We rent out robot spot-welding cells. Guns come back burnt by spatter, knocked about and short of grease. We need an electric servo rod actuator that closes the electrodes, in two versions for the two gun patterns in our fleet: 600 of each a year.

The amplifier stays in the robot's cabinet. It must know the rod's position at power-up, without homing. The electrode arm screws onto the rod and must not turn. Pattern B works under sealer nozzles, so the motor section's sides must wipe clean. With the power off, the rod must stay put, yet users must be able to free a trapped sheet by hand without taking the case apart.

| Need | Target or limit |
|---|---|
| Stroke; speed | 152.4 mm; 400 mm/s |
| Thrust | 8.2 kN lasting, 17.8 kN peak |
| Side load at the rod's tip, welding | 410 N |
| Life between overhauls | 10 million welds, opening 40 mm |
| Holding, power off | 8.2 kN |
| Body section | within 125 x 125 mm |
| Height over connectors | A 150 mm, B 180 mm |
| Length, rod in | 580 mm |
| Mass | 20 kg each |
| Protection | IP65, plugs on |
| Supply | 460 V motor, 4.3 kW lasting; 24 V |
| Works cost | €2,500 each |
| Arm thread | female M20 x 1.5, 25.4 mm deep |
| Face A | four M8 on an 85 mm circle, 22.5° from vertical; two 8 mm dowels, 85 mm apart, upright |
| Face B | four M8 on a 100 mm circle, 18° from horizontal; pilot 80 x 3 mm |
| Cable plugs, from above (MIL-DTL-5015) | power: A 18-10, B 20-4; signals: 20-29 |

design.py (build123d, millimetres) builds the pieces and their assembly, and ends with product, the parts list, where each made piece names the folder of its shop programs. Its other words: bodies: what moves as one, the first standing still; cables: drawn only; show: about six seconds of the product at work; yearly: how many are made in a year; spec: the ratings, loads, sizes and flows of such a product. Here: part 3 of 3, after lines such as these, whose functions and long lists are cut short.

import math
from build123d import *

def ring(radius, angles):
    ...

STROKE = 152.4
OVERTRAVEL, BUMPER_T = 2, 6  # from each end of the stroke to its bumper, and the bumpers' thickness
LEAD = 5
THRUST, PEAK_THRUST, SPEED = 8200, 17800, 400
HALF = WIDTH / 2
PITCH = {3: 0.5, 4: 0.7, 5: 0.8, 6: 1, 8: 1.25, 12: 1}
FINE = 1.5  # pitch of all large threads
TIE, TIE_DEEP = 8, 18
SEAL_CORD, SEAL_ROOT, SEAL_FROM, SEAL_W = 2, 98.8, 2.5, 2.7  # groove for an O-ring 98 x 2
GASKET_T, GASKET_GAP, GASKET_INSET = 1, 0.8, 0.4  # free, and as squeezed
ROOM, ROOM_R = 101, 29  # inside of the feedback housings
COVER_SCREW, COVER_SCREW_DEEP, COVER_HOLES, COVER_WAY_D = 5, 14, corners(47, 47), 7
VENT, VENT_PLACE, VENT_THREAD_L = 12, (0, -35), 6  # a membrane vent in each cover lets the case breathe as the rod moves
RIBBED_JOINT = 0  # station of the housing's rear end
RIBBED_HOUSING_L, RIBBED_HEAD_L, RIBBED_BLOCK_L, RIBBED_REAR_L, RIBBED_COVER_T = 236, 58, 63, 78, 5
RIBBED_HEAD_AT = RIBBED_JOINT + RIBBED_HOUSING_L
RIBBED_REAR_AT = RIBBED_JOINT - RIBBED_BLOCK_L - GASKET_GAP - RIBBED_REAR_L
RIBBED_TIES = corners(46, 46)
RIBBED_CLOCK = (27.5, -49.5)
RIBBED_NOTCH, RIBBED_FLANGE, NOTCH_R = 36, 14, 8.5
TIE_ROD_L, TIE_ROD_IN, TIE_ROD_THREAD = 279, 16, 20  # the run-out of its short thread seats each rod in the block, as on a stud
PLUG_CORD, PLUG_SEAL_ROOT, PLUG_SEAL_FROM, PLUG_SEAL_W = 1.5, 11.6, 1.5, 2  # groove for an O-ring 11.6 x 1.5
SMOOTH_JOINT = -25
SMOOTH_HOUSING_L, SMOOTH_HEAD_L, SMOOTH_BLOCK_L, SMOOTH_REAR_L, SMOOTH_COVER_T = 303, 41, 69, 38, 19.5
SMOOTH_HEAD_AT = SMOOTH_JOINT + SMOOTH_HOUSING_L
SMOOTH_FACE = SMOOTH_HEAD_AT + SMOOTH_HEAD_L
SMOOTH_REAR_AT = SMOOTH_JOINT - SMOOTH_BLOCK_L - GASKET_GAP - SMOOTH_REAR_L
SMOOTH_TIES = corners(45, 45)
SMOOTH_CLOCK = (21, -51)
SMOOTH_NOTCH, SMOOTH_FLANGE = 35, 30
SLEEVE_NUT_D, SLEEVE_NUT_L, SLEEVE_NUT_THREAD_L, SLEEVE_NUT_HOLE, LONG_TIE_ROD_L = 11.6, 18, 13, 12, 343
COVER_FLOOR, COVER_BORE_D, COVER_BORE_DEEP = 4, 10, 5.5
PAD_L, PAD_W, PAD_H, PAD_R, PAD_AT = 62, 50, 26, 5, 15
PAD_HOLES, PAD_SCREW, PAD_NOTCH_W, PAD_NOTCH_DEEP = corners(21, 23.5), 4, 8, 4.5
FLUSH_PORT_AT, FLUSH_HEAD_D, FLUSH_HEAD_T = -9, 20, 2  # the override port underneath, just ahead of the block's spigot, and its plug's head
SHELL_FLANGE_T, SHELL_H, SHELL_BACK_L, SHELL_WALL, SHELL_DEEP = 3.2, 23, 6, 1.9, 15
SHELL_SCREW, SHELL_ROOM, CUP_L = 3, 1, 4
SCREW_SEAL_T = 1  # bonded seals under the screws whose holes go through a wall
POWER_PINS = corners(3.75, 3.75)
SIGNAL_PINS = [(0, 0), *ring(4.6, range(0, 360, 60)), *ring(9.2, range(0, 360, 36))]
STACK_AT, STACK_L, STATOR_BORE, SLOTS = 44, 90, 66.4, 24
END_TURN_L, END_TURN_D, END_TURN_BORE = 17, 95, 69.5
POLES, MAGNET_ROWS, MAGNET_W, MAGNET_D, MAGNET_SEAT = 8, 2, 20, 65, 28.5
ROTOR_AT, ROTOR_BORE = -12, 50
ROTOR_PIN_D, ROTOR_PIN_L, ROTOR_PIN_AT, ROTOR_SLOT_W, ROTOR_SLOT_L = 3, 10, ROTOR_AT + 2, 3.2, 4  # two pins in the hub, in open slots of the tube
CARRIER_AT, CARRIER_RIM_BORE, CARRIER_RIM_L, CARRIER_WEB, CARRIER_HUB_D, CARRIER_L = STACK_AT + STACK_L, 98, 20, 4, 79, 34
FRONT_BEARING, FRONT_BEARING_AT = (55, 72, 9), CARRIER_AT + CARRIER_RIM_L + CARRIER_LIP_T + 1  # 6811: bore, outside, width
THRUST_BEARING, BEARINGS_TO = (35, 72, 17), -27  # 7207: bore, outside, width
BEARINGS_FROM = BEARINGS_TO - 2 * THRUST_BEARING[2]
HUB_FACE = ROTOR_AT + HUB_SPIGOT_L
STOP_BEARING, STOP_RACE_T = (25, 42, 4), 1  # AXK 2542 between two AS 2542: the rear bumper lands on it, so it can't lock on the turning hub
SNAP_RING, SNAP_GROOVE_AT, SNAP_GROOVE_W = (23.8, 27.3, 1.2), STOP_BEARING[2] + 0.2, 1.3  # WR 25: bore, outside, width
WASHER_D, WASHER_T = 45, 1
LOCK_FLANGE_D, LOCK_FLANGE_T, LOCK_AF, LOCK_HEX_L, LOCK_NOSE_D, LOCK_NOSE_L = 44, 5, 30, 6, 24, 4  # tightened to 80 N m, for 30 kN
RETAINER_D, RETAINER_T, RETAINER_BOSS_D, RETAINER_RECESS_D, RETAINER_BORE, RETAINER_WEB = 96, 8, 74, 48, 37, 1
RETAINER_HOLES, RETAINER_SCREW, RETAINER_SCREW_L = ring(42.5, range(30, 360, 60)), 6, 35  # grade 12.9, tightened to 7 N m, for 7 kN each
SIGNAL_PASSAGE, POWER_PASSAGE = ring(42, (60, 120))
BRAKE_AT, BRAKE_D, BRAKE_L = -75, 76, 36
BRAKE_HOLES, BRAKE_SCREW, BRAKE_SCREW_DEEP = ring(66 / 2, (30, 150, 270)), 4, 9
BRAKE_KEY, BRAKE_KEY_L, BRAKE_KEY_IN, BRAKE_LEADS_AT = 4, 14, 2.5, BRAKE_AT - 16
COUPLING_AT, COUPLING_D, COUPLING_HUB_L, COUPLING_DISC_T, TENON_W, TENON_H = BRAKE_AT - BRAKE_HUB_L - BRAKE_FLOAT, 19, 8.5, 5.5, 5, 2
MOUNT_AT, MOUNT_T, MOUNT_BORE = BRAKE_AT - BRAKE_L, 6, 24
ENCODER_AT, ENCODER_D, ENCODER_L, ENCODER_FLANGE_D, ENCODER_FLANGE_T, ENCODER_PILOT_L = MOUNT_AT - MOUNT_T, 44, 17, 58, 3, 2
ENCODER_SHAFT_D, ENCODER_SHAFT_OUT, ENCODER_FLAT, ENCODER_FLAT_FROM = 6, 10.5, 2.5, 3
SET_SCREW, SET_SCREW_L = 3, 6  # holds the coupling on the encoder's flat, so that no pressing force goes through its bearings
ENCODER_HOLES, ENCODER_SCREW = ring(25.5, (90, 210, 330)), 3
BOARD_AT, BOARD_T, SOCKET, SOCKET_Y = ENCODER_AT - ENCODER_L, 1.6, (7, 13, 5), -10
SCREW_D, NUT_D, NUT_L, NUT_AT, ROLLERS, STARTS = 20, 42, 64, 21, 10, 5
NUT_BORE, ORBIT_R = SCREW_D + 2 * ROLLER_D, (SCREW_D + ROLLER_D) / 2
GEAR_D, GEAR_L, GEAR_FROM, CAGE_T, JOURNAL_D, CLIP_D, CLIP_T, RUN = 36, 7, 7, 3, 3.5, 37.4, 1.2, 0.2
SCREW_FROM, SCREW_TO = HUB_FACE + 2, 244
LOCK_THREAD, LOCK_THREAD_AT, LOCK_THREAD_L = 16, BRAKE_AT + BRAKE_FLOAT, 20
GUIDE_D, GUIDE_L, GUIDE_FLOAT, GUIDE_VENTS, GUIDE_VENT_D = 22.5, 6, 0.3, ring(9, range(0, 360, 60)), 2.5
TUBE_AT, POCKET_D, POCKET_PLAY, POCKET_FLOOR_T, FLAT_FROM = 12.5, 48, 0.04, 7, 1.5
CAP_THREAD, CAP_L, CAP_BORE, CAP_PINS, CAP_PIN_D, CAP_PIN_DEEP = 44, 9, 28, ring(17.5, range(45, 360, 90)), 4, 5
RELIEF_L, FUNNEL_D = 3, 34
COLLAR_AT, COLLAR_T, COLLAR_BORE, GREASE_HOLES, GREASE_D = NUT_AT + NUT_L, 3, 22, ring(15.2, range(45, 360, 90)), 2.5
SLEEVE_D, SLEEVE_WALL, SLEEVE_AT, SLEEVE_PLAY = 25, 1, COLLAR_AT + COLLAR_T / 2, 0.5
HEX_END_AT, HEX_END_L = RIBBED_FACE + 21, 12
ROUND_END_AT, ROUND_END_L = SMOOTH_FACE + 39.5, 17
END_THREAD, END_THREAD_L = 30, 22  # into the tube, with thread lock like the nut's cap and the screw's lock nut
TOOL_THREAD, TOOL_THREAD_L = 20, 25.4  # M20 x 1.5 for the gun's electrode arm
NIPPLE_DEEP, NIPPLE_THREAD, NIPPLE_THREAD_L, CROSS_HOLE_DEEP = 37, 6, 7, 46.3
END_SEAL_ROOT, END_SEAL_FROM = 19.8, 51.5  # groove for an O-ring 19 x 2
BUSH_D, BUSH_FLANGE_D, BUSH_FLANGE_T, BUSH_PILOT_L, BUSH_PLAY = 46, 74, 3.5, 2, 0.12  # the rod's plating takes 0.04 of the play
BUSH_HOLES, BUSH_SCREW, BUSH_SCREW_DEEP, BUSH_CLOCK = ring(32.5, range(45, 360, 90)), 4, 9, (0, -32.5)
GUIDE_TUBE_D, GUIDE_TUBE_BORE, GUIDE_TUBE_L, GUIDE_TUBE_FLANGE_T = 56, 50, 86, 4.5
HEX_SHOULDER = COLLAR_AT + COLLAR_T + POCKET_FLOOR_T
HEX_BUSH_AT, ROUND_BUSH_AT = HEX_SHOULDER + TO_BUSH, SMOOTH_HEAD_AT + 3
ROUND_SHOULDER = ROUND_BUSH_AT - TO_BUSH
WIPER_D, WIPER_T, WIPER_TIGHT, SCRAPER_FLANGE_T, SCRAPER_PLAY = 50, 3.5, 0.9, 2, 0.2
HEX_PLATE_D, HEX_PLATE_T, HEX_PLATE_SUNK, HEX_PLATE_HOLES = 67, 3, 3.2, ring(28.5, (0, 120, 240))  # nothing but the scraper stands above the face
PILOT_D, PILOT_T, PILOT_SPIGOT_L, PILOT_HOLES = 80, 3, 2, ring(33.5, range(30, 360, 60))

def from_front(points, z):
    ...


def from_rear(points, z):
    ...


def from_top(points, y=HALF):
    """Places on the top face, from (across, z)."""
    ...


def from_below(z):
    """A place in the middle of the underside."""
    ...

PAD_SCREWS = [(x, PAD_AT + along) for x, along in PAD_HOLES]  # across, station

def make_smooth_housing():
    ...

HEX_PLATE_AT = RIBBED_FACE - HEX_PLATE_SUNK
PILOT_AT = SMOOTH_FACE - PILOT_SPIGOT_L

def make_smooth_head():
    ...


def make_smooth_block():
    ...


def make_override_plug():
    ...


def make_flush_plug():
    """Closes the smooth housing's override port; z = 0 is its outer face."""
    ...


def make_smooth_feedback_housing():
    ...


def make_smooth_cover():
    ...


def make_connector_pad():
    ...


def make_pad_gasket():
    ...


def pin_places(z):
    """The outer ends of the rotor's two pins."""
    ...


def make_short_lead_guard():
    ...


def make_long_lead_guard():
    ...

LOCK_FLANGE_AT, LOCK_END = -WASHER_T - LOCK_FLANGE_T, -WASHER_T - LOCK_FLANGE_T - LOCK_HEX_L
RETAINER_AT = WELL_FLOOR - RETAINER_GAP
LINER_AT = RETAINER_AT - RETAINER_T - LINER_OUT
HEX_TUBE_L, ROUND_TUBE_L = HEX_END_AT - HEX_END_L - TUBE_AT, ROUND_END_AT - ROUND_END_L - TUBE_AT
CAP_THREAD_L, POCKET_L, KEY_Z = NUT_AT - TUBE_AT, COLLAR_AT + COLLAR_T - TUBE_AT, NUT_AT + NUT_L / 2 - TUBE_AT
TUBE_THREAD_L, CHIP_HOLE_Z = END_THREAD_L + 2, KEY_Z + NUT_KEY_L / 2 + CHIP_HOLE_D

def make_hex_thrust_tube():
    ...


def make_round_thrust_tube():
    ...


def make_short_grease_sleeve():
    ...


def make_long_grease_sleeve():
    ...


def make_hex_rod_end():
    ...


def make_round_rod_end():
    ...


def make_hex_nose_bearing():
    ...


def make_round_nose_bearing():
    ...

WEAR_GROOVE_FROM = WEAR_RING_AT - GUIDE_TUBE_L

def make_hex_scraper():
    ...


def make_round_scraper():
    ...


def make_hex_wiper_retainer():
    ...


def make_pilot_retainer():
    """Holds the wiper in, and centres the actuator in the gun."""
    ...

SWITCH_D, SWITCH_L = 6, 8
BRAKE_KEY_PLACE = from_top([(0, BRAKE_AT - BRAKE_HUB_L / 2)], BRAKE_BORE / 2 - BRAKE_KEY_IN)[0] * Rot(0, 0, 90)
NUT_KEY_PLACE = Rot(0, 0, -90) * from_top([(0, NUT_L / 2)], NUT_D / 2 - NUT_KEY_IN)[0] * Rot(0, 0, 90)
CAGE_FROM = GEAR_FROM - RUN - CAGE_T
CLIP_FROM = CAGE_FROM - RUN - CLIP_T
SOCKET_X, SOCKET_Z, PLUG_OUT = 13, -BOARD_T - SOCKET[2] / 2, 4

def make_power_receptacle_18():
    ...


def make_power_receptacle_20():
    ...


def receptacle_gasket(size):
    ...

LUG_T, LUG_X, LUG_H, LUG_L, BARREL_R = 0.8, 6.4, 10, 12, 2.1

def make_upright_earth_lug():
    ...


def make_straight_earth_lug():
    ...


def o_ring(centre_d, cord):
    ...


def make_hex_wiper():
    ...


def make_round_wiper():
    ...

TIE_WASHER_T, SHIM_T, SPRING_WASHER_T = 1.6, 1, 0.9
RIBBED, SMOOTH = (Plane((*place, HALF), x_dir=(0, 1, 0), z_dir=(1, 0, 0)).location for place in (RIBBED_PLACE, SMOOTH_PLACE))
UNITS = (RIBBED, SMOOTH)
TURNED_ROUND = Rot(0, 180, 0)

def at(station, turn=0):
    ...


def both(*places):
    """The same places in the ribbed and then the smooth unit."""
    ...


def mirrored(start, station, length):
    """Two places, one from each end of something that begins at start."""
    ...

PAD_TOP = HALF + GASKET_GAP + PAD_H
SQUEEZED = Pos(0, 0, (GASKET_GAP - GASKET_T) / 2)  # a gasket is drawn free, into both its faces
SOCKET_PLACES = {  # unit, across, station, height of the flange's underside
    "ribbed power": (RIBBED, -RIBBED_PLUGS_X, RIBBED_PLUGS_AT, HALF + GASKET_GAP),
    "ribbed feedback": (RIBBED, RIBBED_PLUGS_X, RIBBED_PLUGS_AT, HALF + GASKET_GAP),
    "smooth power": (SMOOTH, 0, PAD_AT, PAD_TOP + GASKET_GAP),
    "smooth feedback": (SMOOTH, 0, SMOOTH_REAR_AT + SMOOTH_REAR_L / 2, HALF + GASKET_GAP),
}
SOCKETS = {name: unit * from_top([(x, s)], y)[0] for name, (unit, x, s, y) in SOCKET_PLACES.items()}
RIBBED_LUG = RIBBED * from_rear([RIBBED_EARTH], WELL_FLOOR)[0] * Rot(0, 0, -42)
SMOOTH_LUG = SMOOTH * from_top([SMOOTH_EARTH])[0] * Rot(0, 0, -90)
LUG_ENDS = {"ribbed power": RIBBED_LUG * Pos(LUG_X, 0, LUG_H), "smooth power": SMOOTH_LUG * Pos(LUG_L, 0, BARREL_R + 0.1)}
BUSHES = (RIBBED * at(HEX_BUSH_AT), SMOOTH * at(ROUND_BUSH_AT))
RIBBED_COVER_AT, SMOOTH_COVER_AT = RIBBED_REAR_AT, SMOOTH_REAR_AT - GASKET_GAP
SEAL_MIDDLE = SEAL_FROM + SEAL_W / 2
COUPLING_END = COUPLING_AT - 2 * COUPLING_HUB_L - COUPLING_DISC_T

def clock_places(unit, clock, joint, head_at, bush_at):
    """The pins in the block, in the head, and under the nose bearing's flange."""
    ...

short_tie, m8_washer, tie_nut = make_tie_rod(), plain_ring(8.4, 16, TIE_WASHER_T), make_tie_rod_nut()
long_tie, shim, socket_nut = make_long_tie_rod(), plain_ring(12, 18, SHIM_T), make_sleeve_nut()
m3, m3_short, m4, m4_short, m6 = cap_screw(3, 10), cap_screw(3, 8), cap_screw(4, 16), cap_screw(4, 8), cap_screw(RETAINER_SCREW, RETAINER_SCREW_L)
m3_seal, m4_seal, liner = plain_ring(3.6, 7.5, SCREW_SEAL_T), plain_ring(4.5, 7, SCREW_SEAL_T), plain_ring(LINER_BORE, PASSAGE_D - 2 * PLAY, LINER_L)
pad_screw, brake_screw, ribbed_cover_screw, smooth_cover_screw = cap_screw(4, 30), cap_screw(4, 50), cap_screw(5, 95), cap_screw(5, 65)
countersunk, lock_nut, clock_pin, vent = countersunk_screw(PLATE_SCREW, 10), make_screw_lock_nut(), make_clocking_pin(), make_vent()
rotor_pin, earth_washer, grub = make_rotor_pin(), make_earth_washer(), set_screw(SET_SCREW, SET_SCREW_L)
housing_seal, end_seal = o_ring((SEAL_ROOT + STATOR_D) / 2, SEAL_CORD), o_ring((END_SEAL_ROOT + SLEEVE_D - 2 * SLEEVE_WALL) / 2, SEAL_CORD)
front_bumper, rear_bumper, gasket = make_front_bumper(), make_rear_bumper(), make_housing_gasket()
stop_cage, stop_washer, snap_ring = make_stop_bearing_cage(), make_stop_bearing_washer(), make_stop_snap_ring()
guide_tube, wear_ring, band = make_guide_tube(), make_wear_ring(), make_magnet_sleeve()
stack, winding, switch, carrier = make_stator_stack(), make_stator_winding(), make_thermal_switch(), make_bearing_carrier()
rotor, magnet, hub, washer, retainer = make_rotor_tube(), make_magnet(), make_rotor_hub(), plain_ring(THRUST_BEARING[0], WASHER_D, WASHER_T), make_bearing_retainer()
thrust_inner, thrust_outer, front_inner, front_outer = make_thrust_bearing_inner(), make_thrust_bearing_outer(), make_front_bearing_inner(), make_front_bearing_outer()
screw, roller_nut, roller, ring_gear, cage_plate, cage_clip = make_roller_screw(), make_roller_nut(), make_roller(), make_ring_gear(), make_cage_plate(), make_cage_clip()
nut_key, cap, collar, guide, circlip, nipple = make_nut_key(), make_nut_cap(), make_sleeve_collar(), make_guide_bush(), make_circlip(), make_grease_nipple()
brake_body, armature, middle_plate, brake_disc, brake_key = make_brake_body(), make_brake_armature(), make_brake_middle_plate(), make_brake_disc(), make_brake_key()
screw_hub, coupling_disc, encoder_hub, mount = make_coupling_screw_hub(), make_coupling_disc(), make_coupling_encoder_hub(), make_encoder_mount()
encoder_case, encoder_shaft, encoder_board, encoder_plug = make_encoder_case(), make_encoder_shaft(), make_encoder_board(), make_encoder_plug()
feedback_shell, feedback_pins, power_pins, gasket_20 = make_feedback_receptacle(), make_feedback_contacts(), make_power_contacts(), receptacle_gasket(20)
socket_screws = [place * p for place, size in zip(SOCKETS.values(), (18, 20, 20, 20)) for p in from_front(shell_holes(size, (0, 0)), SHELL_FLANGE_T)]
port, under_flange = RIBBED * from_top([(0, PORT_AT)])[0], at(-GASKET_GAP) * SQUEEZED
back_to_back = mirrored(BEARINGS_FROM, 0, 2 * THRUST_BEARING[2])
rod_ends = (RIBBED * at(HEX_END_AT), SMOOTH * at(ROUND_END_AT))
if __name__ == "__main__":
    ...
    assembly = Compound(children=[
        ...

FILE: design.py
        *[RIBBED * p * m8_washer for p in from_front(RIBBED_TIES, RIBBED_HEAD_AT + RIBBED_FLANGE)],  # Tie rod washer
        *[RIBBED * p * tie_nut for p in from_front(RIBBED_TIES, RIBBED_HEAD_AT + RIBBED_FLANGE + TIE_WASHER_T)],  # Tie rod nut
        port * make_override_plug(),  # Override plug-1
        port * at(-PLUG_SEAL_FROM - PLUG_SEAL_W / 2) * o_ring(PLUG_SEAL_ROOT + PLUG_CORD, PLUG_CORD),  # Plug O-ring-1
        RIBBED * at(HEX_BUSH_AT) * make_hex_nose_bearing(),  # Hex nose bearing-1
        RIBBED * at(HEX_PLATE_AT - SCRAPER_FLANGE_T) * make_hex_wiper(),  # Hex wiper-1
        RIBBED * at(HEX_PLATE_AT) * make_hex_scraper(),  # Hex scraper-1
        RIBBED * at(HEX_PLATE_AT) * make_hex_wiper_retainer(),  # Hex wiper retainer-1
        *[RIBBED * p * countersunk for p in from_front(HEX_PLATE_HOLES, HEX_PLATE_AT + HEX_PLATE_T)],  # Wiper retainer screw
        RIBBED * at(TUBE_AT) * make_hex_thrust_tube(),  # Hex thrust tube-1
        RIBBED * at(SLEEVE_AT) * make_short_grease_sleeve(),  # Short grease sleeve-1
        rod_ends[0] * make_hex_rod_end(),  # Hex rod end-1
        RIBBED * at(STACK_AT) * make_short_lead_guard(),  # Short lead guard-1

        SMOOTH * at(SMOOTH_JOINT) * make_smooth_housing(),  # Smooth housing-1
        SMOOTH * at(SMOOTH_HEAD_AT) * make_smooth_head(),  # Smooth head-1
        SMOOTH * make_smooth_block(),  # Smooth bearing block-1
        SMOOTH * at(SMOOTH_REAR_AT) * make_smooth_feedback_housing(),  # Smooth feedback housing-1
        SMOOTH * at(SMOOTH_COVER_AT) * make_smooth_cover(),  # Smooth cover-1
        *[SMOOTH * p * smooth_cover_screw for p in from_rear(COVER_HOLES, SMOOTH_COVER_AT - SMOOTH_COVER_T + COVER_BORE_DEEP)],  # Smooth cover screw
        *[SMOOTH * p * long_tie for p in from_front(SMOOTH_TIES, SMOOTH_JOINT - TIE_ROD_IN)],  # Long tie rod
        *[SMOOTH * p * shim for p in from_front(SMOOTH_TIES, SMOOTH_HEAD_AT + SMOOTH_FLANGE)],  # Sleeve nut washer
        *[SMOOTH * p * socket_nut for p in from_front(SMOOTH_TIES, SMOOTH_HEAD_AT + SMOOTH_FLANGE + SHIM_T)],  # Sleeve nut
        SMOOTH * from_top([(0, PAD_AT)])[0] * SQUEEZED * make_pad_gasket(),  # Pad gasket-1
        SMOOTH * from_top([(0, PAD_AT)], HALF + GASKET_GAP)[0] * make_connector_pad(),  # Connector pad-1
        *[SMOOTH * p * m4_seal for p in from_top(PAD_SCREWS, PAD_TOP - PAD_NOTCH_DEEP)],  # Pad screw seal
        *[SMOOTH * p * pad_screw for p in from_top(PAD_SCREWS, PAD_TOP - PAD_NOTCH_DEEP + SCREW_SEAL_T)],  # Pad screw
        SMOOTH * at(ROUND_BUSH_AT) * make_round_nose_bearing(),  # Round nose bearing-1
        SMOOTH * at(PILOT_AT - SCRAPER_FLANGE_T) * make_round_wiper(),  # Round wiper-1
        SMOOTH * at(PILOT_AT) * make_round_scraper(),  # Round scraper-1
        SMOOTH * at(SMOOTH_FACE) * make_pilot_retainer(),  # Pilot retainer-1
        *[SMOOTH * p * countersunk for p in from_front(PILOT_HOLES, SMOOTH_FACE + PILOT_T)],  # Pilot screw
        SMOOTH * at(TUBE_AT) * make_round_thrust_tube(),  # Round thrust tube-1
        SMOOTH * at(SLEEVE_AT) * make_long_grease_sleeve(),  # Long grease sleeve-1
        rod_ends[1] * make_round_rod_end(),  # Round rod end-1
        SMOOTH * at(STACK_AT) * make_long_lead_guard(),  # Long lead guard-1
        SMOOTH * from_below(FLUSH_PORT_AT) * make_flush_plug(),  # Flush plug-1

        *[RIBBED * at(s) * housing_seal for s in (RIBBED_JOINT + SEAL_MIDDLE, RIBBED_HEAD_AT - SEAL_MIDDLE)],  # Housing O-ring
        *[SMOOTH * at(s) * housing_seal for s in (SMOOTH_JOINT + SEAL_MIDDLE, SMOOTH_HEAD_AT - SEAL_MIDDLE)],  # Housing O-ring
        *[p * SQUEEZED * gasket for p in (RIBBED * at(RIBBED_REAR_AT + RIBBED_REAR_L), SMOOTH * at(SMOOTH_REAR_AT + SMOOTH_REAR_L), SMOOTH * at(SMOOTH_COVER_AT))],  # Housing gasket
        *[p * clock_pin for p in clock_places(RIBBED, RIBBED_CLOCK, RIBBED_JOINT, RIBBED_HEAD_AT, HEX_BUSH_AT)],  # Clocking pin
        *[p * clock_pin for p in clock_places(SMOOTH, SMOOTH_CLOCK, SMOOTH_JOINT, SMOOTH_HEAD_AT, ROUND_BUSH_AT)],  # Clocking pin
        *[p * at(-BUSH_FLANGE_T) * guide_tube for p in BUSHES],  # Guide tube
        *[p * at(WEAR_GROOVE_FROM + 0.1 - BUSH_FLANGE_T) * wear_ring for p in BUSHES],  # Wear ring
        *[p * hole * m4 for p in BUSHES for hole in from_rear(BUSH_HOLES, -BUSH_FLANGE_T - GUIDE_TUBE_FLANGE_T)],  # Nose bearing screw
        *[unit * from_rear([VENT_PLACE], s)[0] * vent for unit, s in zip(UNITS, (RIBBED_COVER_AT - RIBBED_COVER_T, SMOOTH_COVER_AT - SMOOTH_COVER_T))],  # Vent

        *[p * stack for p in both(at(STACK_AT))],  # Stator stack
        *[p * winding for p in both(at(STACK_AT))],  # Stator winding
        *[p * switch for p in both(Pos(*SIGNAL_PASSAGE, STACK_AT - END_TURN_L + SWITCH_L - 1))],  # Thermal switch
        *[p * carrier for p in both(at(CARRIER_AT))],  # Front bearing carrier
        *[p * front_outer for p in both(at(FRONT_BEARING_AT))],  # Front bearing outer ring
        *[p * front_inner for p in both(at(FRONT_BEARING_AT))],  # Front bearing inner ring
        *[p * rotor for p in both(at(ROTOR_AT))],  # Rotor tube
        *[p * magnet for p in both(*[at(STACK_AT + 0.1 + row * STACK_L / MAGNET_ROWS, pole * 360 / POLES) for row in range(MAGNET_ROWS) for pole in range(POLES)])],  # Rotor magnet
        *[p * band for p in both(at(STACK_AT))],  # Magnet sleeve
        *[p * hub for p in both(at(BEARINGS_TO))],  # Rotor hub
        *[p * rotor_pin for p in both(*pin_places(ROTOR_PIN_AT))],  # Rotor pin
        *[p * stop_cage for p in both(at(HUB_FACE + STOP_BEARING[2] / 2))],  # Stop bearing cage
        *[p * stop_washer for p in both(*mirrored(HUB_FACE, 0, STOP_BEARING[2]))],  # Stop bearing washer
        *[p * snap_ring for p in both(at(HUB_FACE + SNAP_GROOVE_AT + SNAP_GROOVE_W - SNAP_RING[2]))],  # Stop bearing snap ring
        *[p * thrust_outer for p in both(*back_to_back)],  # Thrust bearing outer ring
        *[p * thrust_inner for p in both(*back_to_back)],  # Thrust bearing inner ring
        *[p * washer for p in both(at(BEARINGS_FROM - WASHER_T))],  # Thrust washer
        *[p * lock_nut for p in both(at(BEARINGS_FROM))],  # Screw lock nut
        *[p * retainer for p in both(at(RETAINER_AT))],  # Bearing retainer
        *[p * m6 for p in both(*from_rear(RETAINER_HOLES, RETAINER_AT - RETAINER_T))],  # Bearing retainer screw
        *[unit * Pos(*p, LINER_AT) * liner for unit, p in ((RIBBED, SIGNAL_PASSAGE), (RIBBED, POWER_PASSAGE), (SMOOTH, SIGNAL_PASSAGE))],  # Passage liner

        *[p * screw for p in both(at(0))],  # Roller screw
        *[p * roller_nut for p in both(at(NUT_AT))],  # Roller nut
        *[p * roller for p in both(*from_front(ring(ORBIT_R, range(0, 360, 360 // ROLLERS)), NUT_AT))],  # Roller
        *[p * ring_gear for p in both(*mirrored(NUT_AT, GEAR_FROM, NUT_L))],  # Ring gear
        *[p * cage_plate for p in both(*mirrored(NUT_AT, CAGE_FROM, NUT_L))],  # Cage plate
        *[p * cage_clip for p in both(*mirrored(NUT_AT, CLIP_FROM, NUT_L))],  # Cage retaining ring
        *[p * nut_key for p in both(at(NUT_AT) * NUT_KEY_PLACE)],  # Nut key
        *[p * cap for p in both(at(NUT_AT - CAP_L))],  # Nut cap
        *[p * rear_bumper for p in both(at(NUT_AT - CAP_L - BUMPER_T))],  # Rear bumper
        *[p * collar for p in both(at(COLLAR_AT))],  # Sleeve collar
        *[p * guide for p in both(at(SCREW_TO))],  # Guide bush
        *[p * circlip for p in both(at(SCREW_TO + GUIDE_L))],  # Guide bush circlip
        *[unit * at(s) * front_bumper for unit, s in zip(UNITS, (HEX_SHOULDER, ROUND_SHOULDER))],  # Front bumper
        *[p * at(-END_SEAL_FROM - SEAL_W / 2) * end_seal for p in rod_ends],  # Sleeve O-ring
        *[p * at(-NIPPLE_DEEP) * nipple for p in rod_ends],  # Grease nipple

        *[p * brake_key for p in both(BRAKE_KEY_PLACE)],  # Brake key
        *[p * brake_disc for p in both(at(BRAKE_AT))],  # Brake disc
        *[p * middle_plate for p in both(at(BRAKE_AT))],  # Brake middle plate
        *[p * armature for p in both(at(BRAKE_AT))],  # Brake armature
        *[p * brake_body for p in both(at(BRAKE_AT))],  # Brake body
        *[p * screw_hub for p in both(at(COUPLING_AT))],  # Coupling screw hub
        *[p * coupling_disc for p in both(at(COUPLING_AT - COUPLING_HUB_L))],  # Coupling disc
        *[p * encoder_hub for p in both(at(COUPLING_END, 90) * TURNED_ROUND)],  # Coupling encoder hub
        *[p * grub for p in both(*from_top([(0, COUPLING_END + COUPLING_HUB_L / 2)], ENCODER_FLAT + SET_SCREW_L))],  # Coupling set screw
        *[p * mount for p in both(at(MOUNT_AT))],  # Encoder mount
        *[p * brake_screw for p in both(*from_rear(BRAKE_HOLES, ENCODER_AT))],  # Brake screw
        *[p * encoder_case for p in both(at(ENCODER_AT))],  # Encoder case
        *[p * encoder_shaft for p in both(at(ENCODER_AT))],  # Encoder shaft
        *[p * encoder_board for p in both(at(BOARD_AT))],  # Encoder board
        *[p * encoder_plug for p in both(at(BOARD_AT))],  # Encoder plug
        *[p * m3_short for p in both(*from_rear(ENCODER_HOLES, ENCODER_AT - ENCODER_FLANGE_T))],  # Encoder screw

        SOCKETS["ribbed power"] * make_power_receptacle_18(),  # Ribbed power receptacle-1
        SOCKETS["ribbed power"] * power_pins,  # Ribbed power contacts-1
        SOCKETS["ribbed power"] * under_flange * receptacle_gasket(18),  # Receptacle gasket 18-1
        SOCKETS["smooth power"] * make_power_receptacle_20(),  # Smooth power receptacle-1
        SOCKETS["smooth power"] * power_pins,  # Smooth power contacts-1
        *[SOCKETS[name] * feedback_shell for name in ("ribbed feedback", "smooth feedback")],  # Feedback receptacle
        *[SOCKETS[name] * feedback_pins for name in ("ribbed feedback", "smooth feedback")],  # Feedback contacts
        *[SOCKETS[name] * under_flange * gasket_20 for name in ("ribbed feedback", "smooth power", "smooth feedback")],  # Receptacle gasket 20
        *[p * m3_seal for p in socket_screws],  # Receptacle screw seal
        *[p * at(SCREW_SEAL_T) * m3 for p in socket_screws],  # Receptacle screw
        RIBBED_LUG * make_upright_earth_lug(),  # Ribbed earth lug-1
        SMOOTH_LUG * make_straight_earth_lug(),  # Smooth earth lug-1
        *[p * at(LUG_T) * earth_washer for p in (RIBBED_LUG, SMOOTH_LUG)],  # Earth washer
        *[p * at(LUG_T + SPRING_WASHER_T) * m4_short for p in (RIBBED_LUG, SMOOTH_LUG)],  # Earth screw
    ])

# ================================================================ wiring
def lead(unit, d, finish, *way):
    """A lead through corners (across, up, station) of a unit, each rounded to a little over three diameters."""
    points = [(unit * Pos(*p)).position for p in way]
    runs = [(b - a).normalized() for a, b in zip(points, points[1:])]
    through = [(points[0], runs[0])]
    for corner, before, after in zip(points[1:], runs, runs[1:]):
        back = 3.1 * d * math.tan(math.radians(before.get_angle(after)) / 2)
        through += [(corner - before * back, before), (corner + after * back, after)]
    through.append((points[-1], runs[-1]))
    return {"d": d, "finish": finish, "through": [["frame", [round(v, 2) for v in p], [round(v, 3) for v in run]] for p, run in through]}


def cup(socket, pin):
    """The end of a solder cup: across, up, station."""
    _, x, s, y = SOCKET_PLACES[socket]
    return x + pin[0], y - SHELL_BACK_L - CUP_L, s - pin[1]


PHASE_D, SIGNAL_D, BRAKE_LEAD_D, ENCODER_CABLE_D, CORE_D = 2.4, 1.0, 1.3, 3.2, 0.9
POWER_COLOURS = ("red plastic", "white plastic", "black plastic", "#5a9e32 plastic")  # U, V, W, earth
END_TURNS_AT = STACK_AT - END_TURN_L

# The encoder's cable unplugs, and each other lead has 35 or more to spare, so that its receptacle lifts out to be soldered
# A loop is: the station of its first bend (the height, for the brake's leads), its corners, and the height of its last bend, under the cup.
LOOPS = {
    "ribbed power": [
        (-81, (-35, 26, -83), (-41, 2, -85), (-41, 0, -114), (-39, 22, -114), 31),
        (-88, (-35, 25, -92), (-42, 6, -92), (-46, 8, -106), (-28, 28, -119), 35),
        (-84, (-37, 27, -87), (-45, 3, -90), (-44, 0, -112), (-34, 12, -127), 27),
        (-82, (-44, 27, -90), (-48, 6, -96), (-48, 6, -118), (-38, 20, -126), 33),
    ],
    "smooth power": [
        (-5, (-4, 44, -5), 44),
        (-9, (-12, 39, -9), (4, 43, -9), 43),
        (-14, (-12, 36, -14), (4, 38, -14), 38),
        (37, (-6, 60, 37), 60),
    ],
    "ribbed feedback": [
        (-78, (34, 24, -82), (42, 2, -86), (42, 2, -98), (34, 24, -103), 41),
        (-76, (36, 25, -80), (44, 1, -84), (45, 2, -101), (37, 24, -107), 40),
        (43, (-16, 41, -83), (5, 43, -80), (11, 41, -97), 41),
        (47, (-20, 46, -91), (-13, 47, -80), (14, 46, -81), (14, 44, -94), 41),
    ],
    "smooth feedback": [
        (-78, (34, 23, -82), (42, 6, -87), (42, 7, -96), (32, 26, -101), (14, 41, -102), 42),
        (-75, (37, 25, -80), (45, 6, -84), (46, 6, -100), (34, 29, -104), (16, 41, -106), 42),
        (44, (-21, 39, -89), (-32, 28, -91), (-33, 28, -104), (-21, 37, -105), 42),
        (43, (12, 44, -81), (-16, 44, -80), (-11, 45, -96), 40),
    ],
}


def looped(socket, d, finish, start, pin, loop, upward=False):
    first, *between, last = loop
    end = cup(socket, pin)
    bend = (start[0], first, start[2]) if upward else (*start[:2], first)
    return lead(SOCKET_PLACES[socket][0], d, finish, start, bend, *between, (end[0], last, end[2]), end)


def power_leads(socket, phases, pins):
    starts = [*[(x, y, END_TURNS_AT) for x, y in phases], tuple((SOCKET_PLACES[socket][0].inverse() * LUG_ENDS[socket]).position)]
    return [looped(socket, PHASE_D, colour, start, POWER_PINS[pin], loop) for colour, start, pin, loop in zip(POWER_COLOURS, starts, pins, LOOPS[socket])]


def signal_leads(socket):
    unit, x, s, _ = SOCKET_PLACES[socket]
    switch = [looped(socket, SIGNAL_D, "yellow plastic", (SIGNAL_PASSAGE[0] + side, SIGNAL_PASSAGE[1], END_TURNS_AT - 1), pin, loop)
              for side, pin, loop in zip((-1, 1), SIGNAL_PINS[15:17], LOOPS[socket][:2])]
    brake = [looped(socket, BRAKE_LEAD_D, colour, (side, BRAKE_D / 2, BRAKE_LEADS_AT), pin, loop, upward=True)
             for side, colour, pin, loop in zip((-1, 1), ("blue plastic", "brown plastic"), SIGNAL_PINS[13:15], LOOPS[socket][2:])]
    plug, wall = (SOCKET_X + SOCKET[0] / 2 + PLUG_OUT, SOCKET_Y, BOARD_AT + SOCKET_Z), ROOM / 2 - 4
    x, y, s = x + 14, BRAKE_D / 2, s - 6.5  # where the encoder cable's sheath ends and its three pairs fan out
    cable = lead(unit, ENCODER_CABLE_D, "grey plastic", plug, (wall, *plug[1:]), (wall, y, s), (x, y, s))
    cores = []
    for row, colour, pair in ((1, "red plastic", (2, 3)), (0, "green plastic", (8, 11)), (-1, "orange plastic", (9, 10))):  # supply, data, battery
        for up, finish, pin in zip((0.5, -0.5), (colour, "white plastic"), pair):
            end = cup(socket, SIGNAL_PINS[pin])
            cores.append(lead(unit, CORE_D, finish, (x, y + up, s + row), (end[0], y + up, end[2]), end))
    return [*switch, *brake, cable, *cores]


CABLES = [
    *power_leads("ribbed power", [(POWER_PASSAGE[0] + x, POWER_PASSAGE[1] + y) for x, y in ring(1.6, (210, 330, 90))], (2, 3, 0, 1)),
    *power_leads("smooth power", ring(42, (116, 123, 130)), (1, 0, 3, 2)),
    *signal_leads("ribbed feedback"), *signal_leads("smooth feedback"),
]


# ================================================================ product
def copies(name, unit, each=1):
    """The copies of a piece that belong to the ribbed (0) or the smooth (1) unit."""
    return [f"{name}-{unit * each + k + 1}" for k in range(each)]


def made(material, finish, **more):
    return {"material": material, "finish": finish, **more}


def bought(name, material, finish, grams, **more):
    return {"bought": name, "material": material, "finish": finish, "grams": grams, **more}


def thread(male, d, pitch, z0, z1, place=(0, 0)):
    return {"male": male, "d": d, "pitch": pitch, "from": [*place, z0], "to": [*place, z1]}


def block_threads(joint, ties):
    return [thread(False, TIE, PITCH[TIE], joint, joint - TIE_DEEP, place) for place in ties]


def tie_threads(length):
    return [thread(True, TIE, PITCH[TIE], 0, TIE_ROD_IN), thread(True, TIE, PITCH[TIE], length, length - TIE_ROD_THREAD)]


def tube_threads(length):
    return [thread(False, CAP_THREAD, FINE, 0, CAP_THREAD_L), thread(False, END_THREAD, FINE, length, length - TUBE_THREAD_L)]


def end_threads(length):
    return [thread(True, END_THREAD, FINE, -length - RELIEF_L, -length - END_THREAD_L), thread(False, TOOL_THREAD, FINE, 0, -TOOL_THREAD_L)]


ALUMINIUM, EXTRUDED, ALLOY_STEEL, NBR = "aluminium 6061-T6", "aluminium 6063-T6", "alloy steel 42CrMo4", "rubber NBR"
BLACK, SLATE = "#1b1b1f black anodised aluminium", "#25272c black anodised aluminium"
MOTOR = "frameless servo motor 102 x 90, 8 poles, 460 V, 8.5 N m, 18.4 N m peak, 4800 rpm, with thermal switch"  # the thrusts take 8.4 and 17.9, with all drag
ROLLER_SCREW = "planetary roller screw 20 x 5, 5 starts, nut 42 x 64, 73.3 kN"
THRUST_PAIR = "sealed angular contact ball bearing 7207, 35 x 72 x 17, 40 degrees, matched pair for back to back, light preload"
FRONT_BALL = "sealed ball bearing 6811, 55 x 72 x 9"
STOP_NEEDLE = "needle thrust bearing AXK 2542 with two washers AS 2542, 25 x 42 x 4, 60 kN static"
BRAKE = "spring-applied twin-disc holding brake 9 N m, 24 V, 0.7 A, bore 12, 76 x 36"
COUPLING = "Oldham coupling 19 x 22.5, plain bore 8, bore 6 with a set screw"
ENCODER = "absolute multi-turn encoder 44 mm, 17 bit, 5 V, shaft 6"
POWER_18, POWER_20 = "sealed box receptacle MS3102R18-10P, 4 pins, 23 A", "sealed box receptacle MS3102R20-4P, 4 pins, 23 A"
FEEDBACK = "sealed box receptacle MS3102R20-29P, 17 pins, 13 A"

MADE = {
    "Ribbed housing": made(EXTRUDED, BLACK),
    "Ribbed head": made(ALUMINIUM, SLATE),
    "Ribbed bearing block": made(ALUMINIUM, SLATE, threads=block_threads(RIBBED_JOINT, RIBBED_TIES)),
    "Ribbed feedback housing": made(ALUMINIUM, SLATE),
    "Ribbed cover": made(ALUMINIUM, SLATE),
    "Tie rod": made(ALLOY_STEEL, "#d9d0a8 zinc steel", threads=tie_threads(TIE_ROD_L)),
    "Override plug": made("acetal (POM)", "#2b2d31 plastic"),
    "Hex nose bearing": made("phosphor bronze", "bronze"),
    "Hex scraper": made("brass C360", "brass"),
    "Hex wiper retainer": made(ALUMINIUM, SLATE),
    "Hex thrust tube": made(ALLOY_STEEL, "nickel", threads=tube_threads(HEX_TUBE_L)),
    "Short grease sleeve": made("stainless steel 304", "stainless steel"),
    "Hex rod end": made("stainless steel 303", "stainless steel", threads=end_threads(HEX_END_L)),
    "Short lead guard": made("phenolic laminate", "#8a5a2b plastic"),
    "Smooth housing": made(EXTRUDED, BLACK),
    "Flush plug": made(NBR, "black rubber"),
    "Smooth head": made(ALUMINIUM, BLACK),
    "Smooth bearing block": made(ALUMINIUM, BLACK, threads=block_threads(SMOOTH_JOINT, SMOOTH_TIES)),
    "Long tie rod": made(ALLOY_STEEL, "#d9d0a8 zinc steel", threads=tie_threads(LONG_TIE_ROD_L)),
    "Sleeve nut": made(ALLOY_STEEL, "#55565c zinc steel", threads=[thread(False, TIE, PITCH[TIE], -SLEEVE_NUT_L, SLEEVE_NUT_THREAD_L - SLEEVE_NUT_L)]),
    "Smooth feedback housing": made(ALUMINIUM, BLACK),
    "Smooth cover": made(ALUMINIUM, BLACK),
    "Pad gasket": made(NBR, "black rubber"),
    "Connector pad": made(ALUMINIUM, BLACK),
    "Round nose bearing": made("phosphor bronze", "bronze"),
    "Round scraper": made("brass C360", "#26262a nickel"),
    "Pilot retainer": made(ALUMINIUM, SLATE),
    "Round thrust tube": made(ALLOY_STEEL, "#2a2b30 chrome", threads=tube_threads(ROUND_TUBE_L)),
    "Long grease sleeve": made("stainless steel 304", "stainless steel"),
    "Round rod end": made("stainless steel 303", "stainless steel", threads=end_threads(ROUND_END_L)),
    "Long lead guard": made("phenolic laminate", "#8a5a2b plastic"),
    "Guide tube": made(ALUMINIUM, "aluminium"),
    "Housing gasket": made(NBR, "grey rubber"),
    "Front bearing carrier": made(ALUMINIUM, "aluminium"),
    "Rotor tube": made("structural steel S355", "steel"),
    "Rotor hub": made(ALLOY_STEEL, "steel"),
    "Rear bumper": made("TPU", "#d9822b rubber"),  # both of 95 Shore A
    "Front bumper": made("TPU", "#d9822b rubber"),
    "Screw lock nut": made(ALLOY_STEEL, "blackened steel", threads=[thread(False, LOCK_THREAD, FINE, LOCK_END, LOCK_NOSE_L)]),
    "Bearing retainer": made("steel C45", "steel"),
    "Nut cap": made("steel C45", "blackened steel", threads=[thread(True, CAP_THREAD, FINE, 0, CAP_L)]),
    "Sleeve collar": made("steel C45", "steel"),
    "Guide bush": made("acetal (POM)", "white plastic"),
    "Encoder mount": made(ALUMINIUM, "aluminium"),
}

BOUGHT = {
    "Stator stack": bought(MOTOR, "laminated silicon steel", "steel", 2190),
    "Stator winding": bought(MOTOR, "copper, potted", "copper", 910),
    "Thermal switch": bought(MOTOR, "bimetal in a plastic cap", "white plastic", 1),
    "Rotor magnet": bought(MOTOR, "neodymium magnet", "nickel", 23.6),
    "Magnet sleeve": bought(MOTOR, "glass-fibre epoxy", "#b9b47a plastic", 7),
    "Front bearing outer ring": bought(FRONT_BALL, "bearing steel", "steel", 42),
    "Front bearing inner ring": bought(FRONT_BALL, "bearing steel", "steel", 41),
    "Thrust bearing outer ring": bought(THRUST_PAIR, "bearing steel", "steel", 135),
    "Thrust bearing inner ring": bought(THRUST_PAIR, "bearing steel", "steel", 145),
    "Stop bearing cage": bought(STOP_NEEDLE, "bearing steel", "steel", 7),
    "Stop bearing washer": bought(STOP_NEEDLE, "bearing steel", "steel", 7),
    "Stop bearing snap ring": bought("flat wire snap ring WR 25, groove 23.8 x 1.3", "spring steel", "blackened spring steel", 1.3),
    "Wear ring": bought("split rod guide ring 48 x 53 x 15, PTFE with bronze", "PTFE", "#6b5a3a plastic", 17),
    "Vent": bought("membrane vent M12 x 1 with O-ring, IP68, 16 l/min at 70 mbar", "PA6", "black plastic", 2, threads=[thread(True, VENT, PITCH[VENT], -VENT_THREAD_L, 0)]),
    "Roller screw": bought(ROLLER_SCREW, "case-hardened steel", "steel", 733, threads=[thread(True, LOCK_THREAD, FINE, LOCK_THREAD_AT, LOCK_THREAD_AT + LOCK_THREAD_L)]),
    "Roller nut": bought(ROLLER_SCREW, "case-hardened steel", "steel", 222),
    "Roller": bought(ROLLER_SCREW, "bearing steel", "steel", 13.6),
    "Ring gear": bought(ROLLER_SCREW, "hardened steel", "blackened steel", 8),
    "Cage plate": bought(ROLLER_SCREW, "steel", "blackened steel", 13.5),
    "Cage retaining ring": bought(ROLLER_SCREW, "spring steel", "blackened steel", 2),
    "Nut key": bought("parallel key DIN6885 A 4 x 4 x 16, steel C45", "steel C45", "bright steel", 1.9),
    "Brake key": bought("parallel key DIN6885 A 4 x 4 x 14, steel C45", "steel C45", "bright steel", 1.65),
    "Guide bush circlip": bought("shaft circlip DIN 471 12 x 1, groove 11.5 x 1.1", "spring steel", "blackened spring steel", 0.5),
    "Grease nipple": bought("grease nipple M6, DIN 71412 A, straight", "zinc steel", "zinc steel", 3.1, threads=[thread(True, NIPPLE_THREAD, PITCH[NIPPLE_THREAD], -5.5, 0)]),
    "Brake body": bought(BRAKE, "steel with a copper coil", "zinc steel", 450),
    "Brake armature": bought(BRAKE, "steel", "nitrided grey steel", 120),
    "Brake middle plate": bought(BRAKE, "steel", "nitrided grey steel", 60),
    "Brake disc": bought(BRAKE, "steel hub, lined discs", "black linings", 65),
    "Coupling screw hub": bought(COUPLING, "aluminium", "aluminium", 6),
    "Coupling disc": bought(COUPLING, "acetal", "black plastic", 2),
    "Coupling encoder hub": bought(COUPLING, "aluminium", "aluminium", 6, threads=[
        {"male": False, "d": SET_SCREW, "pitch": PITCH[SET_SCREW], "from": [-COUPLING_D / 2, 0, -COUPLING_HUB_L / 2], "to": [-ENCODER_SHAFT_D / 2, 0, -COUPLING_HUB_L / 2]}]),
    "Encoder case": bought(ENCODER, "aluminium", "aluminium", 70),
    "Encoder shaft": bought(ENCODER, "stainless steel", "stainless steel", 12),
    "Encoder board": bought(ENCODER, "FR4", "green plastic", 8),
    "Encoder plug": bought("keyed crimp plug, 1.25 mm pitch, 8 ways", "PA6", "white plastic", 0.5),
    "Ribbed power receptacle": bought(POWER_18, "aluminium", "#77706a zinc", 24),
    "Ribbed power contacts": bought(POWER_18, "brass, silver plated", "silver", 4),
    "Smooth power receptacle": bought(POWER_20, "aluminium", "#7d7c84 zinc", 29),
    "Smooth power contacts": bought(POWER_20, "brass, silver plated", "silver", 4),
    "Feedback receptacle": bought(FEEDBACK, "aluminium", "#41423c zinc", 28),
    "Feedback contacts": bought(FEEDBACK, "brass, silver plated", "silver", 8),
    "Receptacle gasket 18": bought("flange gasket for receptacle shell 18", NBR, "black rubber", 0.8),
    "Receptacle gasket 20": bought("flange gasket for receptacle shell 20", NBR, "black rubber", 0.9),
    "Ribbed earth lug": bought("right-angle ring terminal 1.5 mm2, M4", "copper, tinned", "tin", 1.2),
    "Smooth earth lug": bought("ring terminal 1.5 mm2, M4", "copper, tinned", "tin", 1),
    # a seal maker cuts both wipers to the rods' sections
    "Hex wiper": bought("polyurethane rod wiper for a hexagon rod 34.9", "TPU", "#1f5fa8 rubber", 4),
    "Round wiper": bought("polyurethane rod wiper for a rod 38 with two flats 34", "TPU", "#1f5fa8 rubber", 4),
    "Housing O-ring": {"bought": "ORING 98x2", "material": NBR},
    "Sleeve O-ring": {"bought": "ORING 19x2", "material": NBR},
    "Plug O-ring": {"bought": "ORING 11.6x1.5", "material": NBR},
    "Cover O-ring": bought("O-ring 110 x 2, 70 Shore A, laid in a square groove with round corners", NBR, "black rubber", 1.4),
    "Clocking pin": {"bought": "ISO2338 3x10", "finish": "stainless steel"},
    "Tie rod washer": {"bought": "ISO7089 M8", "finish": "#d9d0a8 zinc steel"},
    "Tie rod nut": {"bought": "ISO7040 M8", "finish": "zinc steel"},
    "Sleeve nut washer": bought("shim ring 12 x 18 x 1, steel, DIN 988", "steel", "zinc steel", 1.1),
    "Thrust washer": bought("shim ring 35 x 45 x 1, steel, DIN 988", "steel", "bright steel", 4.9),
    "Rotor pin": bought("slotted spring pin ISO 8752 3 x 10, heavy duty, 6.32 kN", "spring steel", "oiled spring steel", 0.326, flexible=True),
    "Earth washer": bought("spring lock washer M4, DIN 127 B, 4.1 x 7.6 x 0.9", "zinc steel", "zinc steel", 0.186),
    "Pad screw seal": bought("self-centring bonded seal M4, 4.5 x 7 x 1, nitrile", "zinc steel", "zinc steel", 0.15),
    "Receptacle screw seal": bought("self-centring bonded seal M3, 3.6 x 7.5 x 1, nitrile", "stainless steel", "stainless steel", 0.2),
    "Passage liner": bought("stiff glass-fibre insulating sleeve, bore 6, wall 0.45, 2.5 kV", "glass-fibre epoxy", "#b5523a plastic", 0.8),
    "Ribbed cover screw": {"bought": "ISO4762 M5x95", "finish": "blackened steel"},
    "Smooth cover screw": {"bought": "ISO4762 M5x65", "finish": "blackened steel"},
    "Bearing retainer screw": {"bought": "ISO4762 M6x35", "finish": "blackened steel"},
    "Brake screw": {"bought": "ISO4762 M4x50", "finish": "blackened steel"},
    "Pad screw": {"bought": "ISO4762 M4x30", "finish": "zinc steel"},
    "Nose bearing screw": {"bought": "ISO4762 M4x16", "finish": "blackened steel"},
    "Earth screw": {"bought": "ISO4762 M4x8", "finish": "zinc steel"},
    "Wiper retainer screw": {"bought": "ISO10642 M3x10", "finish": "stainless steel"},
    "Pilot screw": {"bought": "ISO10642 M3x10", "finish": "blackened steel"},
    "Coupling set screw": {"bought": "ISO4026 M3x6", "finish": "blackened steel"},
    "Encoder screw": {"bought": "ISO4762 M3x8", "finish": "stainless steel"},
    "Receptacle screw": {"bought": "ISO4762 M3x10", "finish": "stainless steel"},
}

FRONT, REAR, TOP, BELOW, SIDE = [1, 0, 0], [-1, 0, 0], [0, 0, 1], [0, 0, -1], [0, 1, 0]
VERSIONS = (("ribbed", "Ribbed", "Hex", "Short", RIBBED, HEX_END_AT), ("smooth", "Smooth", "Round", "Long", SMOOTH, ROUND_END_AT))


def put(names, way, travel):
    return {"put": names, "from": way, "travel": travel}


def on_axis(unit, station):
    return [round(v, 2) for v in (unit * at(station)).position]


def one_unit(u):
    """Bodies, joins, joints and the order of assembly of the ribbed (0) or the smooth (1) unit."""
    name, body, rod, sleeve_kind, unit, end_at = VERSIONS[u]
    of = lambda piece, each=1: copies(piece, u, each)
    one = lambda piece: of(piece)[0]
    shell, tube, rod_tip, bush = f"{body} housing-1", f"{rod} thrust tube-1", f"{rod} rod end-1", f"{rod} nose bearing-1"
    magnets, seals = of("Rotor magnet", POLES * MAGNET_ROWS), of("Housing O-ring", 2)
    inner_rings, outer_rings = of("Thrust bearing inner ring", 2), of("Thrust bearing outer ring", 2)
    cage = of("Roller", ROLLERS) + of("Cage plate", 2)
    nut_parts = of("Roller nut") + of("Ring gear", 2) + of("Cage retaining ring", 2)
    coupling = of("Coupling screw hub") + of("Coupling disc") + of("Coupling encoder hub")
    pins, liners = of("Rotor pin", 2), [f"Passage liner-{n}" for n in ((1, 2), (3,))[u]]
    block, nose, guard, clock_pins = f"{body} bearing block-1", f"{body} head-1", f"{sleeve_kind} lead guard-1", of("Clocking pin", 3)
    earth, stop_washers = [f"{body} earth lug-1", one("Earth washer"), one("Earth screw")], of("Stop bearing washer", 2)

    bodies = {
        f"{name} rod": [tube, rod_tip, f"{sleeve_kind} grease sleeve-1", *nut_parts,
                        *map(one, ("Nut key", "Nut cap", "Sleeve collar", "Rear bumper", "Front bumper", "Sleeve O-ring", "Grease nipple"))],
        f"{name} cage": cage,
        f"{name} rotor": [*magnets, *pins, *inner_rings, *coupling, stop_washers[0],
                          *map(one, ("Rotor tube", "Magnet sleeve", "Rotor hub", "Stop bearing snap ring", "Front bearing inner ring", "Roller screw",
                                     "Thrust washer", "Screw lock nut", "Guide bush", "Guide bush circlip", "Brake key", "Brake disc", "Coupling set screw", "Encoder shaft"))],
        f"{name} stop bearing": [one("Stop bearing cage"), stop_washers[1]],
    }
    # The stator is shrunk into the housing, and then potted with its carrier and lead guard; the encoder's plug has a friction lock
    # Every thread without a lock nut or spring washer gets thread lock; the tie rods are tightened to 8 kN each
    joins = [[one("Stator stack"), shell, "press"], [one("Front bearing carrier"), shell, "glue"], [guard, one("Stator winding"), "glue"], [one("Rotor hub"), one("Rotor tube"), "press"],
             *[[pin, one("Rotor hub"), "press"] for pin in pins], *[[liner, block, "glue"] for liner in liners],
             *[[pin, seat, "press"] for pin, seat in zip(clock_pins, (block, nose, nose))], [one("Wear ring"), one("Guide tube"), "snap"],
             *[[magnet, one("Rotor tube"), "glue"] for magnet in magnets], [one("Magnet sleeve"), magnets[0], "glue"],
             [one("Rear bumper"), one("Nut cap"), "glue"], [one("Stop bearing snap ring"), one("Rotor hub"), "snap"],
             *[[race, one("Rotor hub"), "press"] for race in inner_rings], [one("Front bearing inner ring"), one("Rotor tube"), "press"],
             [one("Guide bush circlip"), one("Roller screw"), "snap"], [one("Coupling screw hub"), one("Roller screw"), "press"],
             [one("Encoder plug"), one("Encoder board"), "press"]]
    joints = [{"name": f"{name} stroke", "type": "slide", "on": "frame", "moves": f"{name} rod", "at": on_axis(unit, end_at), "axis": FRONT, "range": [-OVERTRAVEL, STROKE + OVERTRAVEL]},
              {"name": f"{name} rotor", "type": "hinge", "on": "frame", "moves": f"{name} rotor", "at": on_axis(unit, BEARINGS_TO), "axis": FRONT},
              {"name": f"{name} cage", "type": "hinge", "on": f"{name} rod", "moves": f"{name} cage", "at": on_axis(unit, NUT_AT + NUT_L / 2), "axis": FRONT},
              {"name": f"{name} stop bearing", "type": "hinge", "on": f"{name} rotor", "moves": f"{name} stop bearing", "at": on_axis(unit, HUB_FACE + STOP_BEARING[2]), "axis": FRONT}]
    couples = [{"follows": f"{name} rotor", "drive": f"{name} stroke", "ratio": -360 / LEAD, "between": [one("Roller screw"), cage[0]], "unit": True},
               {"follows": f"{name} cage", "drive": f"{name} stroke", "ratio": -360 / LEAD * SCREW_D / (4 * ORBIT_R), "between": [cage[0], one("Roller nut")], "unit": True}]
    # The amplifier ends the stroke at 0 and at STROKE, and slows the rod before it. Beyond, each bumper takes the peak thrust, or a run-in at 100 mm/s.
    stops = [{"joint": f"{name} stroke", "at": -OVERTRAVEL, "between": [one("Rear bumper"), stop_washers[1]]},
             {"joint": f"{name} stroke", "at": STROKE + OVERTRAVEL, "between": [one("Front bumper"), bush]}]
    drives = [{"joint": f"{name} stroke", "by": [one("Stator stack"), magnets[0]], "rated": THRUST, "peak": PEAK_THRUST, "speed": SPEED, "brake": True}]
    tools = [{"on": rod_tip, "at": on_axis(unit, end_at), "payload_kg": 40}]  # it pushes and carries no mass: this is its side load at the weld, 5% of the lasting thrust

    # Glue cures, the rotor is balanced, and leads are threaded and soldered between these steps; the amplifier learns the encoder's angle last
    outward = [[0, round(x, 4), round(y, 4)] for x, y in ring(1, range(0, 360, 360 // POLES))]
    order = [
        {"group": f"{name} stator", "steps": [
            {"put": [shell]}, put(of("Front bearing carrier"), REAR, 200),
            put(of("Stator stack") + of("Stator winding") + of("Thermal switch"), REAR, 190), put([guard], REAR, 80)]},
        {"group": f"{name} rotor", "steps": [
            {"put": of("Rotor hub")}, put(pins[:1], TOP, 15), put(pins[1:], BELOW, 15),
            put(of("Stop bearing cage") + stop_washers, FRONT, 15), put(of("Stop bearing snap ring"), FRONT, 10), put(of("Rotor tube"), FRONT, 25),
            *[put([magnet], outward[k % POLES], 15) for k, magnet in enumerate(magnets)], put(of("Magnet sleeve"), FRONT, 130)]},
        {"group": f"{name} screw", "steps": [
            {"put": of("Roller screw") + nut_parts + cage}, put(of("Sleeve collar"), FRONT, 175), put(of("Guide bush"), FRONT, 20),
            put(of("Guide bush circlip"), FRONT, 10), put([f"{sleeve_kind} grease sleeve-1"], FRONT, 175), put(of("Nut key"), SIDE, 15),
            put([tube], FRONT, 310), put(of("Nut cap"), REAR, 125), put(of("Rear bumper"), REAR, 125), put(of("Front bumper"), FRONT, 250)]},
        {"group": f"{name} head", "steps": [
            {"put": [nose]}, put(clock_pins[1:], REAR, 45), put([bush], REAR, 65), put(of("Guide tube"), REAR, 40), put(of("Wear ring"), REAR, 25),
            put(of("Nose bearing screw", 4), REAR, 100), put(seals[1:], REAR, 100)]},
        {"group": f"{name} rod end", "steps": [{"put": [rod_tip]}, put(of("Sleeve O-ring"), REAR, 10), put(of("Grease nipple"), FRONT, 50)]},
        put([block], TOP, 20), put(seals[:1], FRONT, 15), put(clock_pins[:1], FRONT, 20),
        put([outer_rings[1], inner_rings[1]], REAR, 80), put([outer_rings[0], inner_rings[0]], REAR, 60),
        put([f"@{name} rotor"], FRONT, 80), put([f"@{name} screw"], FRONT, 270), put(of("Thrust washer"), REAR, 45),
        put(of("Screw lock nut"), REAR, 50),  # before the housing goes on, while a spanner can hold the hub by its notches
        put(of("Bearing retainer"), REAR, 45), put(of("Bearing retainer screw", 6), REAR, 65), put(liners, REAR, 85),
        put(copies(("Tie rod", "Long tie rod")[u], 0, 4), FRONT, 30),  # while they stand free, for a stud driver or a key
        put([f"@{name} stator"], FRONT, 380),  # on a mandrel over the rod, which centres the carrier's seat on the rotor
        put(of("Front bearing outer ring") + of("Front bearing inner ring"), FRONT, 210), put([f"@{name} head"], FRONT, 170),
        *[put([piece], REAR if unit is RIBBED else TOP, 40) for piece in earth],
    ]
    if unit is RIBBED:
        joins.append(["Override plug-1", block, "snap"])
        order += [put(copies("Tie rod washer", 0, 4), FRONT, 50), put(copies("Tie rod nut", 0, 4), FRONT, 50),
                  put(["Hex wiper-1"], FRONT, 35), put(["Hex scraper-1"], FRONT, 35), put(["Hex wiper retainer-1"], FRONT, 35),
                  put(copies("Wiper retainer screw", 0, 3), FRONT, 35),
                  {"group": "plug", "steps": [{"put": ["Override plug-1"]}, put(["Plug O-ring-1"], BELOW, 15)]}, put(["@plug"], TOP, 20)]
        sockets = [put(["Receptacle gasket 18-1"], TOP, 10), put(["Ribbed power receptacle-1", "Ribbed power contacts-1"], TOP, 20), put(["Receptacle gasket 20-1"], TOP, 10)]
        lid = [{"group": "cover", "steps": [{"put": ["Ribbed cover-1"]}, put(["Cover O-ring-1"], FRONT, 10)]}, put(["@cover"], REAR, 15)]
    else:
        joins.append(["Flush plug-1", shell, "snap"])
        order += [put(copies("Sleeve nut washer", 0, 4), FRONT, 20), put(copies("Sleeve nut", 0, 4), FRONT, 35),
                  put(["Round wiper-1"], FRONT, 35), put(["Round scraper-1"], FRONT, 35), put(["Pilot retainer-1"], FRONT, 35), put(copies("Pilot screw", 0, 6), FRONT, 35),
                  put(["Pad gasket-1"], TOP, 15), put(["Connector pad-1"], TOP, 20), put(copies("Pad screw seal", 0, 4), TOP, 10), put(copies("Pad screw", 0, 4), TOP, 40),
                  put(["Flush plug-1"], BELOW, 20)]
        sockets = [put(["Receptacle gasket 20-2"], TOP, 10), put(["Smooth power receptacle-1", "Smooth power contacts-1"], TOP, 20), put(["Receptacle gasket 20-3"], TOP, 10)]
        lid = [put(["Housing gasket-3"], REAR, 15), put(["Smooth cover-1"], REAR, 15)]
    order += [
        put([f"@{name} rod end"], FRONT, 65), put(of("Brake key"), TOP, 10),
        put(of("Brake disc") + of("Brake middle plate") + of("Brake armature") + of("Brake body"), REAR, 40), put(coupling[:1], REAR, 30), put(coupling[1:2], REAR, 30),
        put(of("Encoder mount"), REAR, 20), put(of("Brake screw", 3), REAR, 55),
        {"group": f"{name} encoder", "steps": [  # the coupling's hub is set to a gauged depth, which gives its disc 0.2 of end play
            {"put": of("Encoder case") + of("Encoder shaft") + of("Encoder board")}, put(coupling[2:], FRONT, 15), put(of("Coupling set screw"), TOP, 15)]},
        put([f"@{name} encoder"], REAR, 25), put(of("Encoder screw", 3), REAR, 35), put(of("Encoder plug"), SIDE, 15),
        put(of("Housing gasket"), REAR, 90), put([f"{body} feedback housing-1"], REAR, 90), *sockets,
        put(of("Feedback receptacle") + of("Feedback contacts"), TOP, 20), put(of("Receptacle screw seal", 8), TOP, 25), put(of("Receptacle screw", 8), TOP, 35),
        *lid, put(copies(f"{body} cover screw", 0, 4), REAR, 105), put(of("Vent"), REAR, 15),
    ]
    return {"bodies": bodies, "joins": joins, "joints": joints, "couples": couples, "stops": stops, "drives": drives, "tools": tools, "order": order}


ribbed_unit, smooth_unit = one_unit(0), one_unit(1)

product = {
    "name": "Integrated servo rod actuators for spot welding guns, ribbed and smooth version",
    "yearly": 600,  # of each version
    "pieces": {**{name: {"folder": name.lower().replace(" ", "_"), **entry} for name, entry in MADE.items()}, **BOUGHT},
    "bodies": {"frame": [], **ribbed_unit["bodies"], **smooth_unit["bodies"]},
    **{key: ribbed_unit[key] + smooth_unit[key] for key in ("joins", "joints", "couples", "stops", "drives", "tools", "order")},
    # Each unit is fed from the robot's cabinet, which holds its fuses, its amplifier, its brake output and the stop circuit that cuts both.
    # Motor rail: amplifier on a 680 V bus, 7 A lasting, 17 A peak. Power receptacle (23 A pins) -> U, V, W leads of 1.5 mm2 -> winding; fourth pin -> earth lug.
    # Earth goes on by bare metal, masked for anodising: the lug's seat, the housing's end faces and their mates (clamped by 32 kN), the stator's shrink seat,
    # the gaskets' lands, the ribbed cover's seat, and the tapped holes, whose screws bond the receptacles' plated shells.
    # Brake rail: the amplifier's brake output, 24 V, 0.7 A, with its varistor. Feedback receptacle -> blue and brown leads -> coil.
    # Encoder rail: the amplifier's feedback port, 5 V, 0.2 A. Feedback receptacle -> shielded cable (supply, data, battery) -> keyed plug on the encoder's board.
    # Thermal switch: the amplifier's overheat input, 24 V, 10 mA. Feedback receptacle -> two yellow leads -> switch in the end turns.
    "cables": CABLES,
    "show": [
        {"move": {"smooth stroke": STROKE - 10}, "seconds": 0.9},
        {"move": {"smooth stroke": STROKE, "ribbed stroke": STROKE - 10}, "seconds": 0.9},
        {"move": {"ribbed stroke": STROKE}, "seconds": 0.6},
        {"move": {"smooth stroke": STROKE - 40, "ribbed stroke": STROKE - 40}, "seconds": 0.6},
        {"move": {"smooth stroke": STROKE, "ribbed stroke": STROKE}, "seconds": 1.0},
        {"move": {"smooth stroke": STROKE, "ribbed stroke": STROKE}, "seconds": 0.5},
        {"move": {"smooth stroke": 0, "ribbed stroke": 0}, "seconds": 1.5},
    ],
    "spec": {
        "grams": 2 * 13800,
        "volts": 460,
        "watts": 2 * 4300,  # the motors' lasting torque at top speed
        "ip": 65,
        "mates": [["Hex rod end-1", "M20x1.5"], ["Round rod end-1", "M20x1.5"], ["Ribbed head-1", "PCD 85"], ["Smooth head-1", "PCD 100"]],
        "loads": [{"joint": f"{name} stroke", "newtons": PEAK_THRUST} for name in ("ribbed", "smooth")],
    },
}
